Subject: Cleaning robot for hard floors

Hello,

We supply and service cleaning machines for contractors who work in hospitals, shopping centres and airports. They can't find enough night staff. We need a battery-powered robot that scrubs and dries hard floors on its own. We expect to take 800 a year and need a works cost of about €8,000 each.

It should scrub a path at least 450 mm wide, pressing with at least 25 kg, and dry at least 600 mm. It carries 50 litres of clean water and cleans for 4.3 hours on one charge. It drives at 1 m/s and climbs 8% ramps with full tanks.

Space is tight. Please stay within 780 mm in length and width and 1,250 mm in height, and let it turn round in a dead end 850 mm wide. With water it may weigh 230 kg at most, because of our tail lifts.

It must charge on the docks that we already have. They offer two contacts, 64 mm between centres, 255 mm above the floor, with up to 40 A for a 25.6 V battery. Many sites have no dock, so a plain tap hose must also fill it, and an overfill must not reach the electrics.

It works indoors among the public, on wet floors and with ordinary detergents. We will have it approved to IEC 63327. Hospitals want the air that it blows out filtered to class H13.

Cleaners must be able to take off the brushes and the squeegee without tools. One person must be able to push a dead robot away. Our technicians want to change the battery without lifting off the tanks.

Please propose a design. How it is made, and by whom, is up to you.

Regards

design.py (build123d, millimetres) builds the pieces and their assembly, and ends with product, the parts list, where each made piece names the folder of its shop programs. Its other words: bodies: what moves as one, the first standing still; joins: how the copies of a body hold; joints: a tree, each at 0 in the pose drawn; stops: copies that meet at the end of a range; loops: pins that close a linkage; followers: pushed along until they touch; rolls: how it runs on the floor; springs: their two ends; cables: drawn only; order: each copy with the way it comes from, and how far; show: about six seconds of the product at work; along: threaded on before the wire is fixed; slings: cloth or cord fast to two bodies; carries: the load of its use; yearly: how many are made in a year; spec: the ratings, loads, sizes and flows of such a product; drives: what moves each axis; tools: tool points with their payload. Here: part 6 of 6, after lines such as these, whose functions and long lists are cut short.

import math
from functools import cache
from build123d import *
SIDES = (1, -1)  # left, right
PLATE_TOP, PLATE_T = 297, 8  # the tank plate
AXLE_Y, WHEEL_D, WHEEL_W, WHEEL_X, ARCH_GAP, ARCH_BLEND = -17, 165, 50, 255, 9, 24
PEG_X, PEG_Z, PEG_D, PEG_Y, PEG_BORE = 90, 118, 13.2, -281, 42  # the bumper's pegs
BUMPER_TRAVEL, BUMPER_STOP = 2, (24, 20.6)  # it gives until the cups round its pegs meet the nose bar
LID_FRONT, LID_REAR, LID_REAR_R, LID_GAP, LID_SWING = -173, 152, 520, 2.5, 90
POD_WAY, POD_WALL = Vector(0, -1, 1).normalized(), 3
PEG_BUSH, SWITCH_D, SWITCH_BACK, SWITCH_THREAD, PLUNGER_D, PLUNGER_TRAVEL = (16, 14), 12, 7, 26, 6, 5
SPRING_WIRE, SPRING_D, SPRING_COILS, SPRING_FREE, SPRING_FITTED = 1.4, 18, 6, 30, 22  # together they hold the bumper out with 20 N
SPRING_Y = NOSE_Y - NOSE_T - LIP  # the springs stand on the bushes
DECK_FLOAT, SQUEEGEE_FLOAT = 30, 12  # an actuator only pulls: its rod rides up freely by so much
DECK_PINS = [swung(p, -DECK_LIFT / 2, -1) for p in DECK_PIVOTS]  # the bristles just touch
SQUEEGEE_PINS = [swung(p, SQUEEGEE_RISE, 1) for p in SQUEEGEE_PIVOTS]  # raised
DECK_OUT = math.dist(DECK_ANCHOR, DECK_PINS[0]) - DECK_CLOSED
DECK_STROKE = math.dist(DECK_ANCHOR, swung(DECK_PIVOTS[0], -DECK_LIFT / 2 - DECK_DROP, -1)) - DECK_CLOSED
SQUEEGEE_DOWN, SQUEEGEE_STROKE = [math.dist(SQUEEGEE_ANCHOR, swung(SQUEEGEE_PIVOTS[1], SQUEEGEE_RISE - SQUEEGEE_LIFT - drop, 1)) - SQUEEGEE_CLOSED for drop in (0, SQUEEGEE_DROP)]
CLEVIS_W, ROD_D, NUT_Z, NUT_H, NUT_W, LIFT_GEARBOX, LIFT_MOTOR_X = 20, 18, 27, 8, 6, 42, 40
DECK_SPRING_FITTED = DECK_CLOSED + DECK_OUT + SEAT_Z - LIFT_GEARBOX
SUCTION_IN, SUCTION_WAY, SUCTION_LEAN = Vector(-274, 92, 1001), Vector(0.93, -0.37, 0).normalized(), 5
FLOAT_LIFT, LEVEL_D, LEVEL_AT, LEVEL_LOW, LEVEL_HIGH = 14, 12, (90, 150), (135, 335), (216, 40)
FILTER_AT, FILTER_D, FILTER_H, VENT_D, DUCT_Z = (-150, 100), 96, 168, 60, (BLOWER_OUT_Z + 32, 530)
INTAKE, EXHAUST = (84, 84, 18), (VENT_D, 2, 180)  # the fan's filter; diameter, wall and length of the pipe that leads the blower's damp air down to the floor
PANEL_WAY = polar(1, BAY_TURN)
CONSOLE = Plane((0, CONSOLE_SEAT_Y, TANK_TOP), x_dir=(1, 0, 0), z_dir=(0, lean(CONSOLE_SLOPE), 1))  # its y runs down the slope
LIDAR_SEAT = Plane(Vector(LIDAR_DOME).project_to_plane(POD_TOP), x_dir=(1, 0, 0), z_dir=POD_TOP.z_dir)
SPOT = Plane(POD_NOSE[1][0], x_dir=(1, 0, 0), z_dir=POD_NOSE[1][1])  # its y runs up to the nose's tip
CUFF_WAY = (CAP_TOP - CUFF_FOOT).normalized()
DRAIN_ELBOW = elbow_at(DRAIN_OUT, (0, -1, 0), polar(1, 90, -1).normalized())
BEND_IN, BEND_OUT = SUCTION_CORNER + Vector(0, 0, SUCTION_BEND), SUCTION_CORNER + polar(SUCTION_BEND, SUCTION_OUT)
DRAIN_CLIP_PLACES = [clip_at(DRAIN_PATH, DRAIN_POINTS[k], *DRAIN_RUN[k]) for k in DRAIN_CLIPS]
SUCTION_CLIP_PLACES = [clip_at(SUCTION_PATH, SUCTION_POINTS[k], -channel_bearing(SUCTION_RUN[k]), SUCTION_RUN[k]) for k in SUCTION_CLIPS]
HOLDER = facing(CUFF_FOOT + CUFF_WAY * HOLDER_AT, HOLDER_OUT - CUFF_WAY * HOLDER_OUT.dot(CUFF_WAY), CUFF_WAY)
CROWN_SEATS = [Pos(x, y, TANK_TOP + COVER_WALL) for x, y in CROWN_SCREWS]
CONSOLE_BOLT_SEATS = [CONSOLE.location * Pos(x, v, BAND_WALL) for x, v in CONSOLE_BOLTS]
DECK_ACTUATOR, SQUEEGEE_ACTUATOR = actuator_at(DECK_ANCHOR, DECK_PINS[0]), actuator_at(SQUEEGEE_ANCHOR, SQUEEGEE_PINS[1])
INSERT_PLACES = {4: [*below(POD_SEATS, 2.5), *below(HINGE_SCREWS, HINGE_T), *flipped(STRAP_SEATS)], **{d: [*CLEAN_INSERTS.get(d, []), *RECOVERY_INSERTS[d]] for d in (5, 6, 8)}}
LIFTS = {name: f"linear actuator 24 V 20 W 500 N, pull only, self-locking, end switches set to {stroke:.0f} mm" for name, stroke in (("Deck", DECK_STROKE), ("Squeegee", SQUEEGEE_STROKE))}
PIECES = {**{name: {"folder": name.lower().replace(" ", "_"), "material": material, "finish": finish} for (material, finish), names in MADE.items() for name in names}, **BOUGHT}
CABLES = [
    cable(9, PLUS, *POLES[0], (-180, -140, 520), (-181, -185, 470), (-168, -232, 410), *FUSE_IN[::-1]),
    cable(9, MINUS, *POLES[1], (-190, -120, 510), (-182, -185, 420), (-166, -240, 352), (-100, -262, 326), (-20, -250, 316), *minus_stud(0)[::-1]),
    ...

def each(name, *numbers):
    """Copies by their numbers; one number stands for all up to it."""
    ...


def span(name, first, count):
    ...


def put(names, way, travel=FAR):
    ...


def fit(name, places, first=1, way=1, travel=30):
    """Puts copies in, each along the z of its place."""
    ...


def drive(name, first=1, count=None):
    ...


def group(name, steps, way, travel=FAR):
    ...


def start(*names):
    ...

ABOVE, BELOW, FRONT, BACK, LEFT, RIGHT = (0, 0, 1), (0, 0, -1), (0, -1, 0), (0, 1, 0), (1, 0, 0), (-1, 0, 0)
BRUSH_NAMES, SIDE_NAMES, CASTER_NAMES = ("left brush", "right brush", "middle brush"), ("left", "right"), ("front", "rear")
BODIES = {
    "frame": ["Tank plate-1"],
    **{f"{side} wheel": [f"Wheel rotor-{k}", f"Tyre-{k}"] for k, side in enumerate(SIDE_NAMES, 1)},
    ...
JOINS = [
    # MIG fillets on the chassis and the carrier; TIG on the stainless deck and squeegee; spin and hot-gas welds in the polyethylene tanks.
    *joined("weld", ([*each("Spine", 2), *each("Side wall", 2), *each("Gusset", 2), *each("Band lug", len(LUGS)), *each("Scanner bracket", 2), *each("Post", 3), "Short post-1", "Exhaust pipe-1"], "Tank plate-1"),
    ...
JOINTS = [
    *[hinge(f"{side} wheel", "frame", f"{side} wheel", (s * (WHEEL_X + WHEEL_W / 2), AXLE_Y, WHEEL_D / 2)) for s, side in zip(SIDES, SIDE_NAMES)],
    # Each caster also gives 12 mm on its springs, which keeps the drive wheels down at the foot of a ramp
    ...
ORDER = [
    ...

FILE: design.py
    {"group": "pod", "steps": [start("Brow pod-1"), put("Sonar-2", BACK), put("Lidar-1", -LIDAR_SEAT.z_dir), *drive("Lidar screw"), put(["Spot lamp-1", "Spot lens-1"], SPOT.z_dir)]},
    *group("crown", [start("Crown-1"), *fit("Insert M4", INSERT_PLACES[4][:6]), put("@pod", POD_WAY), *drive("Pod screw")], ABOVE), *fit("Cover washer", CROWN_SEATS), *drive("Crown screw"),
    put("Console base-1", CONSOLE.z_dir), *fit("Cover washer", CONSOLE_BOLT_SEATS, len(CROWN_SEATS) + 1), *drive("Console bolt"),
    *group("console", [start("Console top-1"), put(["Stop button-1", "Start button-1", "Key switch-1", "Screen-1"], CONSOLE.z_dir), put(each("Button nut", 3), -CONSOLE.z_dir)], CONSOLE.z_dir),
    *drive("Console screw"),
    put("Gasket-1", ABOVE), put("Basket-1", ABOVE),
    *group("lid", [start("Lid-1"), *fit("Insert M4", INSERT_PLACES[4][6:], 7), *drive("Strap screw")], ABOVE), put(["Fixed leaf-1", "Lid leaf-1"], ABOVE), *drive("Hinge screw"),
    {"put": each("Lid strap", 2), "in_place": "tied"},  # their eyelets go under the screws while the lid stands open
    put("Service panel-1", PANEL_WAY), *drive("Panel screw"),
    put("Left cover-1", LEFT), put("Right cover-1", RIGHT), *drive("Cover screw"),
    put(["Dock block-1", *each("Dock pad", 2)], BACK), put("Brake release-1", BACK), *drive("Lug screw"),
    *group("rear band", [start("Rear band-1"), put(span("Camera", 2, 2), FRONT)], BACK),
    put("Left band-1", LEFT), put("Right band-1", RIGHT), *drive("Band screw"),
    *group("bumper", [start("Bumper-1"), put("Skirt-1", BELOW), put("Skirt strip-1", BELOW), *drive("Skirt screw"), put(each("Bumper spring", 2), BACK, 50)], FRONT),
    *fit("Drain clip", DRAIN_CLIP_PLACES), *fit("Suction clip", SUCTION_CLIP_PLACES), *drive("Clip screw"),
    *fit("Holder post", [HOLDER], travel=80), *fit("Cuff holder", [HOLDER], travel=60), *drive("Holder screw"),
    put("Suction elbow-1", -SUCTION_WAY), put("Hose clamp-1", -Plane(DRAIN_ELBOW).z_dir, 30),
    put("Cuff-1", -CUFF_WAY, 120), put("Cap-1", CUFF_WAY, 70),
    # The tether's rings are stretched over cuff and cap; the hoses are bent into their clips and pushed into their sockets
    {"put": ["Tether-1"], "in_place": "opened"}, {"put": ["Drain hose-1"], "in_place": "threaded"}, {"put": ["Suction hose-1"], "in_place": "threaded"}]

BRUSH_TURNS = {name: way * 1440 for name, way in zip(BRUSH_NAMES, (-1, 1, 1))}
product = {
    "name": "Autonomous scrubber-dryer", "yearly": 800, "pieces": PIECES, "bodies": BODIES, "joins": JOINS, "joints": JOINTS,
    "loops": [{"between": [f"{name} {part}", name], "at": [0, *at], "axis": LEFT} for name, part, at in
              [("deck", "upper yoke", DECK_PINS[1]), ("deck", "rod", DECK_PINS[0]), ("squeegee", "upper yoke", SQUEEGEE_PINS[1]), ("squeegee", "rod", SQUEEGEE_PINS[1])]],
    "stops": [*[{"joint": f"{name.lower()} lift", "at": at, "between": [f"{name} actuator nut-1", f"{name} actuator-1"]} for name, at in
                [("Deck", -DECK_OUT), ("Deck", DECK_STROKE - DECK_OUT), ("Squeegee", 0), ("Squeegee", SQUEEGEE_STROKE)]],
              *[{"joint": f"{name.lower()} float", "at": at, "between": [f"{name} actuator rod-1", f"{name} actuator nut-1"]} for name, free in
                [("Deck", DECK_FLOAT), ("Squeegee", SQUEEGEE_FLOAT)] for at in (-free, 0)],
              *[{"joint": "float", "at": at, "between": ["Float-1", "Float cage-1"]} for at in (0, FLOAT_LIFT)], {"joint": "lid", "at": 0, "between": ["Lid-1", "Gasket-1"]},
              {"joint": "bumper", "at": 0, "between": ["Bumper-1", "Latch-1"]}, {"joint": "bumper", "at": BUMPER_TRAVEL, "between": ["Bumper-1", "Nose bar-1"]},
              *[{"joint": "plunger", "at": at, "between": ["Switch plunger-1", "Bumper switch-1"]} for at in (0, PLUNGER_TRAVEL)]],
    "followers": [{"joint": "plunger", "between": ["Switch plunger-1", "Bumper-1"], "toward": -1}],

    "springs": [*[{"copy": f"Bumper spring-{k}", "from": ["frame", [s * PEG_X, SPRING_Y, PEG_Z]], "to": ["bumper", [s * PEG_X, SPRING_Y - SPRING_FITTED, PEG_Z]]} for k, s in enumerate(SIDES, 1)],
                {"copy": "Deck spring-1", **{end: [body, list((DECK_ACTUATOR * Pos(0, 0, LIFT_GEARBOX + z)).position)]
                                             for end, body, z in (("from", "deck actuator", 0), ("to", "deck rod", DECK_SPRING_FITTED))}}],
    "slings": [[strap, "frame", "lid"] for strap in each("Lid strap", 2)],
    "rolls": {"along": FRONT, "wheels": [*[[f"{side} wheel", f"Tyre-{k}"] for k, side in enumerate(SIDE_NAMES, 1)], *[[f"{end} caster", f"Caster wheel-{k}"] for k, end in enumerate(CASTER_NAMES, 1)]]},
    "drives": [*[{"joint": f"{side} wheel", "by": [f"Wheel stator-{k}", f"Wheel rotor-{k}"], "rated": 15, "peak": 30, "speed": round(math.degrees(1100 / (WHEEL_D / 2))), "brake": True} for k, side in enumerate(SIDE_NAMES, 1)],
               *[{"joint": name, "by": [f"Brush motor-{k}", f"Brush shaft-{k}"], "rated": 3.5, "peak": 8, "speed": 270 * 6} for k, name in enumerate(BRUSH_NAMES, 1)],
               # An actuator has no brake: its lead screw locks itself
               *[{"joint": f"{name.lower()} lift", "by": [f"{name} actuator-1", f"{name} actuator nut-1"], "rated": 500, "peak": 600, "speed": 12, "brake": True} for name in LIFTS]],
    "tools": [{"on": "Clean tank-1", "at": [0, 30, 600], "payload_kg": 50}],  # a full clean tank
    "cables": CABLES, "order": ORDER,
    "show": [{"move": {"deck lift": -DECK_OUT, "deck float": 0, "squeegee lift": 0, "squeegee float": 0, "roll": 200}, "seconds": 1.2}, {"light": True, "seconds": 0.3},
             {"move": {"deck lift": 0, "deck float": 0, "squeegee lift": SQUEEGEE_DOWN, "squeegee float": 0}, "seconds": 1.2},
             {"move": {"deck lift": DECK_STROKE - DECK_OUT, "deck float": DECK_OUT - DECK_STROKE, "squeegee lift": SQUEEGEE_STROKE, "squeegee float": SQUEEGEE_DOWN - SQUEEGEE_STROKE}, "seconds": 0.4},
             {"move": {"roll": 1100, **BRUSH_TURNS}, "seconds": 2.4, "steady": True},
             {"move": {"squeegee lift": 0, "squeegee float": 0, "lid": LID_SWING}, "seconds": 1.2}, {"move": {"lid": 0}, "seconds": 0.8}],
    "carries": [{"on": ["Clean tank-1"], "newtons": 500}],
    "spec": {"size": [690, 690, 1125], "grams": 150000, "volts": 25.6, "watts": 560, "run_hours": 4.3,  # dry mass; mean power while it cleans
             "flows": [{"of": "air", "in": list(BEND_OUT), "out": [*FILTER_AT, PLATE_TOP - EXHAUST[2] + 5], "bore": 16}]}}  # hose, basket, tank, standpipe, blower, filter
